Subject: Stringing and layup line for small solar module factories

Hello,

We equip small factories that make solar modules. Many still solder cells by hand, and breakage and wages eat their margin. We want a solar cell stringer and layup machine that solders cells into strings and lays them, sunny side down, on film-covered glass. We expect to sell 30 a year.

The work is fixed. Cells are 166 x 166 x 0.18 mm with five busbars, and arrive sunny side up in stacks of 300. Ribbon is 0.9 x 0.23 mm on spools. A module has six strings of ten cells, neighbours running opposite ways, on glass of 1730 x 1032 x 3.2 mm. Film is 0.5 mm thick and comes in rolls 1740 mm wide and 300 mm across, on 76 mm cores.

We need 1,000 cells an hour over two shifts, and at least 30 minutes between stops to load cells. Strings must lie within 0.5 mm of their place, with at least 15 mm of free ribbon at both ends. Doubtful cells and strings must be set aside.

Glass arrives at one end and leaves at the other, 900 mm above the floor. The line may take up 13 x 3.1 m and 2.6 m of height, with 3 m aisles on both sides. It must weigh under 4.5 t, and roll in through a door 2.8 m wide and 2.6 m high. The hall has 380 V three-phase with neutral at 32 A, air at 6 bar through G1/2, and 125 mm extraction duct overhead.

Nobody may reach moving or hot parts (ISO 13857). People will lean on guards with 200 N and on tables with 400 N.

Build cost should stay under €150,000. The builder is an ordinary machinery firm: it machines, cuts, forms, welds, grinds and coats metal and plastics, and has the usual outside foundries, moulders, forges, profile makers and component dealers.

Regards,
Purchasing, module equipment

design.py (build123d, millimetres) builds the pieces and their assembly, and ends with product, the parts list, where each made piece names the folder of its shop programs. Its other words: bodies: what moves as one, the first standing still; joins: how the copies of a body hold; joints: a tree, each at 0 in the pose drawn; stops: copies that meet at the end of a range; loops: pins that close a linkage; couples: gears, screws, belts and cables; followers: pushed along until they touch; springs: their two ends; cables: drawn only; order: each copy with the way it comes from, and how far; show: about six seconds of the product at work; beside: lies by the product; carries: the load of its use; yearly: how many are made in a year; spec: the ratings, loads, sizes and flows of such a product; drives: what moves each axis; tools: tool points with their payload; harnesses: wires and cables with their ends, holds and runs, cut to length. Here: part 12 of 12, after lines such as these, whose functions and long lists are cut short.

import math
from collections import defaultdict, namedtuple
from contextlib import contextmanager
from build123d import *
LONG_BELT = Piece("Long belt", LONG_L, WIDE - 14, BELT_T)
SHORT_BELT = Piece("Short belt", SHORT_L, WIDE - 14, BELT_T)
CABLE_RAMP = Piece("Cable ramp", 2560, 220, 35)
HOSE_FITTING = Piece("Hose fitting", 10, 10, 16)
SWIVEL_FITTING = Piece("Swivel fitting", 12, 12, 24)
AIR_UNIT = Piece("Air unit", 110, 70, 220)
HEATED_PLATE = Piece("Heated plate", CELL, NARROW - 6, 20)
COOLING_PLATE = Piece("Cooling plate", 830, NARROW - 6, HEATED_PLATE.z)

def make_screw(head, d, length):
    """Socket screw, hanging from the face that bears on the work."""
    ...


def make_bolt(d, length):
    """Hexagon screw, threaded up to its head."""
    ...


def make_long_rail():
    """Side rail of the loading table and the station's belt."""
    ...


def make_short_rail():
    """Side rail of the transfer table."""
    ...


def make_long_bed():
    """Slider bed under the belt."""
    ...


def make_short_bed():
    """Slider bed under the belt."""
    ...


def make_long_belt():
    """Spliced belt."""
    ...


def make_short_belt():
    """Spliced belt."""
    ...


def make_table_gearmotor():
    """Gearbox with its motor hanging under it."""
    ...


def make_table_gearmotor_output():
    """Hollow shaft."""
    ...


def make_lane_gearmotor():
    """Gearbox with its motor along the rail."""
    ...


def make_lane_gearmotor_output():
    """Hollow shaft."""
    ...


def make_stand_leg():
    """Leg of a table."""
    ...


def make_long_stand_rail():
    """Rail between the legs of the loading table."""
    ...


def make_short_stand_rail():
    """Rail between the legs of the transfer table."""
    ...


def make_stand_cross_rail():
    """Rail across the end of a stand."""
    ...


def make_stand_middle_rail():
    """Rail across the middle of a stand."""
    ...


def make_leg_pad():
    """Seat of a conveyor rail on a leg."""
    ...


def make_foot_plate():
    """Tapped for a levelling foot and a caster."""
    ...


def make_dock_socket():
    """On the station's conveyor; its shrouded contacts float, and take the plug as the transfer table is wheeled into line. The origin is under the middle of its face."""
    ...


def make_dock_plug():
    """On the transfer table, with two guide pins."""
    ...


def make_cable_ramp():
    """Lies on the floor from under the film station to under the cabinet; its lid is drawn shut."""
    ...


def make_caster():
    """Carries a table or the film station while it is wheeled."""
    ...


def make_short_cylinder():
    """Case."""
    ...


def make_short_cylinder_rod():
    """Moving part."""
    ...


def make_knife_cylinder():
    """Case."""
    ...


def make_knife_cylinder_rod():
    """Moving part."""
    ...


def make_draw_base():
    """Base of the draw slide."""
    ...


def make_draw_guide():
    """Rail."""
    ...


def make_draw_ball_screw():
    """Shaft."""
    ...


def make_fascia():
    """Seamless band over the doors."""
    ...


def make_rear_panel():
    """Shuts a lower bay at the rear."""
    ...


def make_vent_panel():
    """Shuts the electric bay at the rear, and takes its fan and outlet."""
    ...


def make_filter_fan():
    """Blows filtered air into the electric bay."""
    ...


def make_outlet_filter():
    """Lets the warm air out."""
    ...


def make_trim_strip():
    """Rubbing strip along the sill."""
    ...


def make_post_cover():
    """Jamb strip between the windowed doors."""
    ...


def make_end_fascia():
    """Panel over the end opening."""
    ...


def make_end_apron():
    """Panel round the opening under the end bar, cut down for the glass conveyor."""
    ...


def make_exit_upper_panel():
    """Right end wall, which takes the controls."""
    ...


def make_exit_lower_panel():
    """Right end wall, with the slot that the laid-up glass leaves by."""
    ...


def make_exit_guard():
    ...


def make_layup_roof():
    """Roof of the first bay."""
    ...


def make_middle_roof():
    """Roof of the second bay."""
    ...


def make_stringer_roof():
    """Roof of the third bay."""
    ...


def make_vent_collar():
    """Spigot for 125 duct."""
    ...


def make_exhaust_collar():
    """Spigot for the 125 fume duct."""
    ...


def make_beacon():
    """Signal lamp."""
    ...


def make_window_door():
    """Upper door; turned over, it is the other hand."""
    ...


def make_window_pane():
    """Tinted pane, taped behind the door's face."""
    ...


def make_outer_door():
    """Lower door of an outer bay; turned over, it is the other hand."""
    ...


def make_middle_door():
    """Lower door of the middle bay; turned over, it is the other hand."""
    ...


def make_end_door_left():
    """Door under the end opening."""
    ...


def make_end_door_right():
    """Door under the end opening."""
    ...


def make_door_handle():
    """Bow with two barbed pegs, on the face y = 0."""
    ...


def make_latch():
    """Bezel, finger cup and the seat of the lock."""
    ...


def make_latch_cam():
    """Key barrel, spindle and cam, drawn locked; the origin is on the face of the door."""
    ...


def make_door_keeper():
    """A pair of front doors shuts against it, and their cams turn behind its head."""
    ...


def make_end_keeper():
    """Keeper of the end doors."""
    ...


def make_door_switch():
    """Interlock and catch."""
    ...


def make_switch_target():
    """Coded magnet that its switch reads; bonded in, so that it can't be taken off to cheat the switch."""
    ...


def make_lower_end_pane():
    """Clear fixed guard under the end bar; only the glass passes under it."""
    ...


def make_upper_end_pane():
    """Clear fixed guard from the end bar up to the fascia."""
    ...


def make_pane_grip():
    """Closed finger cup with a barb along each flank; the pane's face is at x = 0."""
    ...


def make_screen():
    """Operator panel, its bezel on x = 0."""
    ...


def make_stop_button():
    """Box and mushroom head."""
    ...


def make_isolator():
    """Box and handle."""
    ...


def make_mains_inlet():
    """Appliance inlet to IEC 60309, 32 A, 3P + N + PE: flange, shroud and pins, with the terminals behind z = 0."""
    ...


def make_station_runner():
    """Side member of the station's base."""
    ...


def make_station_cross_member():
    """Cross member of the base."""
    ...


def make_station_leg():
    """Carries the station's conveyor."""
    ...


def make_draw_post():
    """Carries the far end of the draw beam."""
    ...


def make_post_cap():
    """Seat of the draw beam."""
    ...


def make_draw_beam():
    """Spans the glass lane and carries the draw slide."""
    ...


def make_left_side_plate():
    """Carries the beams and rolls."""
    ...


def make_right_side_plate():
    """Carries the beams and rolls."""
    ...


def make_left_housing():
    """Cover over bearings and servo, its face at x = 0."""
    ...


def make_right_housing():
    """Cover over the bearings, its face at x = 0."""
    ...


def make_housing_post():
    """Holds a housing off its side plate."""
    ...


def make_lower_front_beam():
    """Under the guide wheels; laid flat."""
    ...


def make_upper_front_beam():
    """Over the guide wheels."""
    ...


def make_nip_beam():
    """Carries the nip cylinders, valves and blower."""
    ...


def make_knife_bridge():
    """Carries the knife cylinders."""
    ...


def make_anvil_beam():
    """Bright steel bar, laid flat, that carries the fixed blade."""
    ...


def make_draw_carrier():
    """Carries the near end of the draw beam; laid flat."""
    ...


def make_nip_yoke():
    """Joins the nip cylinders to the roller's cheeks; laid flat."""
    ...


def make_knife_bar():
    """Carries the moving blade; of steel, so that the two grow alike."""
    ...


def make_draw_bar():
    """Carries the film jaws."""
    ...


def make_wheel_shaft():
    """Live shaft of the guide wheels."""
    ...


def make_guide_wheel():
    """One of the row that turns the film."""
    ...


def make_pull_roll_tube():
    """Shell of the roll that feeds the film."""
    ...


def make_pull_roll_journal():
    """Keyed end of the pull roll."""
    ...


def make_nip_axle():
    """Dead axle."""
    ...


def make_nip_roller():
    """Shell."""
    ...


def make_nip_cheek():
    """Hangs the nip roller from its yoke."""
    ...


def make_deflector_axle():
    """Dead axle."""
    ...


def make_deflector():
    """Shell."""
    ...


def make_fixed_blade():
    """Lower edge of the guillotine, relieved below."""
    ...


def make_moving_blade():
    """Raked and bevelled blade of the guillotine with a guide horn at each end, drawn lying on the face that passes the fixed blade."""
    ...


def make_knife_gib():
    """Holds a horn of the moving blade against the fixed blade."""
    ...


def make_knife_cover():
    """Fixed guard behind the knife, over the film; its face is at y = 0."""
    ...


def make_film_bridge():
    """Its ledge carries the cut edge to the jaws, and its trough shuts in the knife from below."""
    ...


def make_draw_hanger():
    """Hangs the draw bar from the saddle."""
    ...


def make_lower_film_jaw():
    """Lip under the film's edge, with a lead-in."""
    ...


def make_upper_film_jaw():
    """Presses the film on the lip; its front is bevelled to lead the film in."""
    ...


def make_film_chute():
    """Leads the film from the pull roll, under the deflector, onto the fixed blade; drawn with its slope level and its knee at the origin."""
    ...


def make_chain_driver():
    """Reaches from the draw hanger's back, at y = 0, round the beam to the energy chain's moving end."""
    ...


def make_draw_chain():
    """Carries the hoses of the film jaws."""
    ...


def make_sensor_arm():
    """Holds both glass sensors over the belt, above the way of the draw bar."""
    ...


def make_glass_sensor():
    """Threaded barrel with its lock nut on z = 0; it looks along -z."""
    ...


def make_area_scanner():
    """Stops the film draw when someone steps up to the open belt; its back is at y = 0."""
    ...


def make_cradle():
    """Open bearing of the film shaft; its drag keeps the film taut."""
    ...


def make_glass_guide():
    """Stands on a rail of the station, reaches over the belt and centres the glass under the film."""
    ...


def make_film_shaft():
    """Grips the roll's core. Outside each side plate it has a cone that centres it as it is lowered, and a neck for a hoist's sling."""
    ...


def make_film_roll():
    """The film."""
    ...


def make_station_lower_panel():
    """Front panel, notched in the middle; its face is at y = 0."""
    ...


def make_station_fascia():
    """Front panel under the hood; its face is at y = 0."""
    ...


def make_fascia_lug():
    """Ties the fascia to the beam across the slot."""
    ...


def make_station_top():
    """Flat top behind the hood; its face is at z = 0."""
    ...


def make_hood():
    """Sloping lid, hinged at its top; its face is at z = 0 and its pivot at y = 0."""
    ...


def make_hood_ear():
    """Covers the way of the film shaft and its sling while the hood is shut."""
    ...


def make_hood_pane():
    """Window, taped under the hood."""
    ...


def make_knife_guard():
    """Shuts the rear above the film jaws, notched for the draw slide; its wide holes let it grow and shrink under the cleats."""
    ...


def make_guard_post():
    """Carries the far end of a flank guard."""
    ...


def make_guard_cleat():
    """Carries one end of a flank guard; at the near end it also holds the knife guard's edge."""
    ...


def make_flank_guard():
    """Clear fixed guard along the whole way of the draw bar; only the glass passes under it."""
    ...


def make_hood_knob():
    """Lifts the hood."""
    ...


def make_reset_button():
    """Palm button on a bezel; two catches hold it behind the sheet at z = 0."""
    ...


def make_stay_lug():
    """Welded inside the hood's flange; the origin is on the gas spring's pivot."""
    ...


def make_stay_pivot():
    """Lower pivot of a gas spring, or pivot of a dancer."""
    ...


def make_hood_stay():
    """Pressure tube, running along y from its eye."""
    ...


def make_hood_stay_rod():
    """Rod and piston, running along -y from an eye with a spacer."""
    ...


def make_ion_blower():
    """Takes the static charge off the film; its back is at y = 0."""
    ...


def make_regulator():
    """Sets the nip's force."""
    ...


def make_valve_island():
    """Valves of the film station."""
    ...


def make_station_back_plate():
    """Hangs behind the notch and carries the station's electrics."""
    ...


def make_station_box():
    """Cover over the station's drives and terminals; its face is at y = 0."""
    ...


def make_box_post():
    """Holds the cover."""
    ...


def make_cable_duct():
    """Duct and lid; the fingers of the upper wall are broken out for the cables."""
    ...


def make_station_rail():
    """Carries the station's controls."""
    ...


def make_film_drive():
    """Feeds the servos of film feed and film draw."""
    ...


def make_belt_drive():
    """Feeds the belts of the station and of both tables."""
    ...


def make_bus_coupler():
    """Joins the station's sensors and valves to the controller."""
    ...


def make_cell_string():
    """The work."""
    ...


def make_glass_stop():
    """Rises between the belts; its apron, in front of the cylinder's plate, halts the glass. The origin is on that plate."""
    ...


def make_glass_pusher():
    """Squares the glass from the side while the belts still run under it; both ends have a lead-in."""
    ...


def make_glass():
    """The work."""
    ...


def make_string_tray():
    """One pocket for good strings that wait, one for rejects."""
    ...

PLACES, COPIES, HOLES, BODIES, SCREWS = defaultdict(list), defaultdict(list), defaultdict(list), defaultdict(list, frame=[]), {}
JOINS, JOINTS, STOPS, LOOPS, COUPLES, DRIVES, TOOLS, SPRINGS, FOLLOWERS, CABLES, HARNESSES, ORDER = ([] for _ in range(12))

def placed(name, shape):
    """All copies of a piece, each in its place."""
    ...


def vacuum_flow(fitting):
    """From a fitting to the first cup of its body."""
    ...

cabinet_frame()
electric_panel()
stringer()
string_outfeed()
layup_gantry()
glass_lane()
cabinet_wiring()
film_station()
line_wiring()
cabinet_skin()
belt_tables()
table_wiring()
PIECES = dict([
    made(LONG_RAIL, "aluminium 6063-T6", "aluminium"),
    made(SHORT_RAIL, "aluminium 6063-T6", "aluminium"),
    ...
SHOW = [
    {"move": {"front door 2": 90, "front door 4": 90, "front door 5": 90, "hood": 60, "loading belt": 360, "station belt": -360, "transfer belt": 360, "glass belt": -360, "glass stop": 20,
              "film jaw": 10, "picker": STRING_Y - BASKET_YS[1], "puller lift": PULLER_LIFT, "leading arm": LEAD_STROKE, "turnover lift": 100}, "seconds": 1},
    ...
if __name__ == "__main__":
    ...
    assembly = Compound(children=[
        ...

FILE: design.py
        *placed("Hex screw M8x80", make_bolt(8, 80)),  # Hex screw M8x80
        *placed("Lane gearmotor", make_lane_gearmotor()),  # Lane gearmotor
        *placed("Lane gearmotor output", make_lane_gearmotor_output()),  # Lane gearmotor output
        *placed("Short cylinder", make_short_cylinder()),  # Short cylinder
        *placed("Short cylinder rod", make_short_cylinder_rod()),  # Short cylinder rod
        *placed("Glass stop", make_glass_stop()),  # Glass stop
        *placed("Glass pusher", make_glass_pusher()),  # Glass pusher
        *placed("Glass sensor", make_glass_sensor()),  # Glass sensor
        *placed("Glass", make_glass()),  # Glass
        *placed("String tray", make_string_tray()),  # String tray
        *placed("Cell string", make_cell_string()),  # Cell string
        *placed("Station runner", make_station_runner()),  # Station runner
        *placed("Station cross member", make_station_cross_member()),  # Station cross member
        *placed("Station leg", make_station_leg()),  # Station leg
        *placed("Leg pad", make_leg_pad()),  # Leg pad
        *placed("Draw post", make_draw_post()),  # Draw post
        *placed("Post cap", make_post_cap()),  # Post cap
        *placed("Foot plate", make_foot_plate()),  # Foot plate
        *placed("Guard post", make_guard_post()),  # Guard post
        *placed("Guard cleat", make_guard_cleat()),  # Guard cleat
        *placed("Area scanner", make_area_scanner()),  # Area scanner
        *placed("Caster", make_caster()),  # Caster
        *placed("Long rail", make_long_rail()),  # Long rail
        *placed("Long bed", make_long_bed()),  # Long bed
        *placed("Long belt", make_long_belt()),  # Long belt
        *placed("Table gearmotor", make_table_gearmotor()),  # Table gearmotor
        *placed("Table gearmotor output", make_table_gearmotor_output()),  # Table gearmotor output
        *placed("Glass guide", make_glass_guide()),  # Glass guide
        *placed("Left side plate", make_left_side_plate()),  # Left side plate
        *placed("Lower front beam", make_lower_front_beam()),  # Lower front beam
        *placed("Station back plate", make_station_back_plate()),  # Station back plate
        *placed("Station rail", make_station_rail()),  # Station rail
        *placed("Film drive", make_film_drive()),  # Film drive
        *placed("Belt drive", make_belt_drive()),  # Belt drive
        *placed("Bus coupler", make_bus_coupler()),  # Bus coupler
        *placed("Box post", make_box_post()),  # Box post
        *placed("Cable duct", make_cable_duct()),  # Cable duct
        *placed("Upper front beam", make_upper_front_beam()),  # Upper front beam
        *placed("Nip beam", make_nip_beam()),  # Nip beam
        *placed("Nip yoke", make_nip_yoke()),  # Nip yoke
        *placed("Nip axle", make_nip_axle()),  # Nip axle
        *placed("Nip roller", make_nip_roller()),  # Nip roller
        *placed("Nip cheek", make_nip_cheek()),  # Nip cheek
        *placed("Flat screw M6x20", make_screw("Flat", 6, 20)),  # Flat screw M6x20
        *placed("Knife bridge", make_knife_bridge()),  # Knife bridge
        *placed("Knife cylinder", make_knife_cylinder()),  # Knife cylinder
        *placed("Knife cylinder rod", make_knife_cylinder_rod()),  # Knife cylinder rod
        *placed("Knife bar", make_knife_bar()),  # Knife bar
        *placed("Moving blade", make_moving_blade()),  # Moving blade
        *placed("Anvil beam", make_anvil_beam()),  # Anvil beam
        *placed("Fixed blade", make_fixed_blade()),  # Fixed blade
        *placed("Film bridge", make_film_bridge()),  # Film bridge
        *placed("Knife cover", make_knife_cover()),  # Knife cover
        *placed("Draw carrier", make_draw_carrier()),  # Draw carrier
        *placed("Wheel shaft", make_wheel_shaft()),  # Wheel shaft
        *placed("Guide wheel", make_guide_wheel()),  # Guide wheel
        *placed("Film chute", make_film_chute()),  # Film chute
        *placed("Pull roll tube", make_pull_roll_tube()),  # Pull roll tube
        *placed("Pull roll journal", make_pull_roll_journal()),  # Pull roll journal
        *placed("Deflector axle", make_deflector_axle()),  # Deflector axle
        *placed("Deflector", make_deflector()),  # Deflector
        *placed("Draw beam", make_draw_beam()),  # Draw beam
        *placed("Draw base", make_draw_base()),  # Draw base
        *placed("Draw guide", make_draw_guide()),  # Draw guide
        *placed("Draw ball screw", make_draw_ball_screw()),  # Draw ball screw
        *placed("Draw hanger", make_draw_hanger()),  # Draw hanger
        *placed("Draw bar", make_draw_bar()),  # Draw bar
        *placed("Upper film jaw", make_upper_film_jaw()),  # Upper film jaw
        *placed("Lower film jaw", make_lower_film_jaw()),  # Lower film jaw
        *placed("Chain driver", make_chain_driver()),  # Chain driver
        *placed("Draw chain", make_draw_chain()),  # Draw chain
        *placed("Right side plate", make_right_side_plate()),  # Right side plate
        *placed("Knife gib", make_knife_gib()),  # Knife gib
        *placed("Ion blower", make_ion_blower()),  # Ion blower
        *placed("Regulator", make_regulator()),  # Regulator
        *placed("Valve island", make_valve_island()),  # Valve island
        *placed("Door switch", make_door_switch()),  # Door switch
        *placed("Hood stay", make_hood_stay()),  # Hood stay
        *placed("Hood stay rod", make_hood_stay_rod()),  # Hood stay rod
        *placed("Stay pivot", make_stay_pivot()),  # Stay pivot
        *placed("Station lower panel", make_station_lower_panel()),  # Station lower panel
        *placed("Station fascia", make_station_fascia()),  # Station fascia
        *placed("Fascia lug", make_fascia_lug()),  # Fascia lug
        *placed("Station top", make_station_top()),  # Station top
        *placed("Knife guard", make_knife_guard()),  # Knife guard
        *placed("Sensor arm", make_sensor_arm()),  # Sensor arm
        *placed("Housing post", make_housing_post()),  # Housing post
        *placed("Left housing", make_left_housing()),  # Left housing
        *placed("Stop button", make_stop_button()),  # Stop button
        *placed("Reset button", make_reset_button()),  # Reset button
        *placed("Right housing", make_right_housing()),  # Right housing
        *placed("Flank guard", make_flank_guard()),  # Flank guard
        *placed("Cradle", make_cradle()),  # Cradle
        *placed("Film shaft", make_film_shaft()),  # Film shaft
        *placed("Film roll", make_film_roll()),  # Film roll
        *placed("Hood", make_hood()),  # Hood
        *placed("Stay lug", make_stay_lug()),  # Stay lug
        *placed("Hood ear", make_hood_ear()),  # Hood ear
        *placed("Hood pane", make_hood_pane()),  # Hood pane
        *placed("Switch target", make_switch_target()),  # Switch target
        *placed("Hood knob", make_hood_knob()),  # Hood knob
        *placed("Cable ramp", make_cable_ramp()),  # Cable ramp
        *placed("Fascia", make_fascia()),  # Fascia
        *placed("Post cover", make_post_cover()),  # Post cover
        *placed("Window door", make_window_door()),  # Window door
        *placed("Window pane", make_window_pane()),  # Window pane
        *placed("Door handle", make_door_handle()),  # Door handle
        *placed("Outer door", make_outer_door()),  # Outer door
        *placed("Latch", make_latch()),  # Latch
        *placed("Latch cam", make_latch_cam()),  # Latch cam
        *placed("Door keeper", make_door_keeper()),  # Door keeper
        *placed("Middle door", make_middle_door()),  # Middle door
        *placed("Rear panel", make_rear_panel()),  # Rear panel
        *placed("Vent panel", make_vent_panel()),  # Vent panel
        *placed("Filter fan", make_filter_fan()),  # Filter fan
        *placed("Outlet filter", make_outlet_filter()),  # Outlet filter
        *placed("Trim strip", make_trim_strip()),  # Trim strip
        *placed("End door left", make_end_door_left()),  # End door left
        *placed("End door right", make_end_door_right()),  # End door right
        *placed("End keeper", make_end_keeper()),  # End keeper
        *placed("End apron", make_end_apron()),  # End apron
        *placed("End fascia", make_end_fascia()),  # End fascia
        *placed("Exit upper panel", make_exit_upper_panel()),  # Exit upper panel
        *placed("Screen", make_screen()),  # Screen
        *placed("Isolator", make_isolator()),  # Isolator
        *placed("Exit lower panel", make_exit_lower_panel()),  # Exit lower panel
        *placed("Mains inlet", make_mains_inlet()),  # Mains inlet
        *placed("Exit guard", make_exit_guard()),  # Exit guard
        *placed("Lower end pane", make_lower_end_pane()),  # Lower end pane
        *placed("Upper end pane", make_upper_end_pane()),  # Upper end pane
        *placed("Pane grip", make_pane_grip()),  # Pane grip
        *placed("Layup roof", make_layup_roof()),  # Layup roof
        *placed("Vent collar", make_vent_collar()),  # Vent collar
        *placed("Middle roof", make_middle_roof()),  # Middle roof
        *placed("Exhaust collar", make_exhaust_collar()),  # Exhaust collar
        *placed("Stringer roof", make_stringer_roof()),  # Stringer roof
        *placed("Beacon", make_beacon()),  # Beacon
        *placed("Stand middle rail", make_stand_middle_rail()),  # Stand middle rail
        *placed("Long stand rail", make_long_stand_rail()),  # Long stand rail
        *placed("Stand leg", make_stand_leg()),  # Stand leg
        *placed("Stand cross rail", make_stand_cross_rail()),  # Stand cross rail
        *placed("Dock socket", make_dock_socket()),  # Dock socket
        *placed("Short stand rail", make_short_stand_rail()),  # Short stand rail
        *placed("Short rail", make_short_rail()),  # Short rail
        *placed("Short bed", make_short_bed()),  # Short bed
        *placed("Short belt", make_short_belt()),  # Short belt
        *placed("Dock plug", make_dock_plug()),  # Dock plug
        *placed("Station box", make_station_box()),  # Station box
    ])

product = {
    "name": "Solar cell stringer and layup line", "yearly": 30, "pieces": PIECES, "bodies": BODIES, "joins": JOINS, "joints": JOINTS, "stops": STOPS, "loops": LOOPS, "couples": COUPLES,
    "followers": FOLLOWERS, "drives": DRIVES, "tools": TOOLS, "springs": SPRINGS,
    # Mains, 380 V 3P + N + PE, 32 A: inlet, isolator, terminals (harness Mains), then contactors K1 and K2 in series (Panel).
    # F1, 16 A: the relay bank, for four lamps of 4.6 A on fuses of 8 A, and three heaters of 2.7 A on fuses of 4 A, with their thermocouples (Heat).
    # F2, 16 A: two servo drives for solder and outfeed belts, leading arm, picker, gantry, hoist and swing, and the glass belt's inverter;
    #   by the feeder (Line) the station's drives for film feed, film draw and three belts (Station motors, Tables).
    # F3, ahead of K1: +24V, 20 A, shared out by the circuit protector (Fuses). F4, 3 A: controller, input board, sensors, cameras, pyrometer and head fan (Signals, Gantry);
    #   F5, 3 A: safety relay, screen, beacon and filter fan (Guards); F6, 3 A: the station's coupler, sensors, scanners and reset button (Line).
    # SAFE24, 8 A through K1 and K2. F7, 3 A: the station's valves and blower, and both dump valves;
    #   F8, 5 A: the drive of trailing arm, cell lifts, swivel and trim; F9, 5 A: by that drive's bus port, the five spool motors with their dancers' sensors (Stringer drives, Spool links, Dancers).
    # Stop buttons, door and hood switches and scanners open the safety relay (Guards, Station signals); the lamp head's thermostat cuts its supply.
    # Air, 6 bar, G1/2 at cabinet and station: air unit, dump valve, valve islands, cylinders and ejectors.
    "harnesses": [harness.words() for harness in HARNESSES], "cables": CABLES, "order": ORDER, "show": SHOW, "beside": COPIES[CABLE_RAMP],
    "carries": [{"on": [belt], "newtons": 400} for belt in COPIES[LONG_BELT] + COPIES[SHORT_BELT]],
    "spec": {"volts": 380, "watts": 12000, "bar": 6, "size": [11790, 2790, 2350], "mates": [[unit, "G1/2"] for unit in COPIES[AIR_UNIT]],
             "hot": dict(zip(COPIES[HEATED_PLATE] + COPIES[COOLING_PLATE], (120, 150, 80))),
             "flows": [vacuum_flow(fitting) for fitting in COPIES[HOSE_FITTING][2:] + COPIES[SWIVEL_FITTING]],
             "grams": 3550000},
}
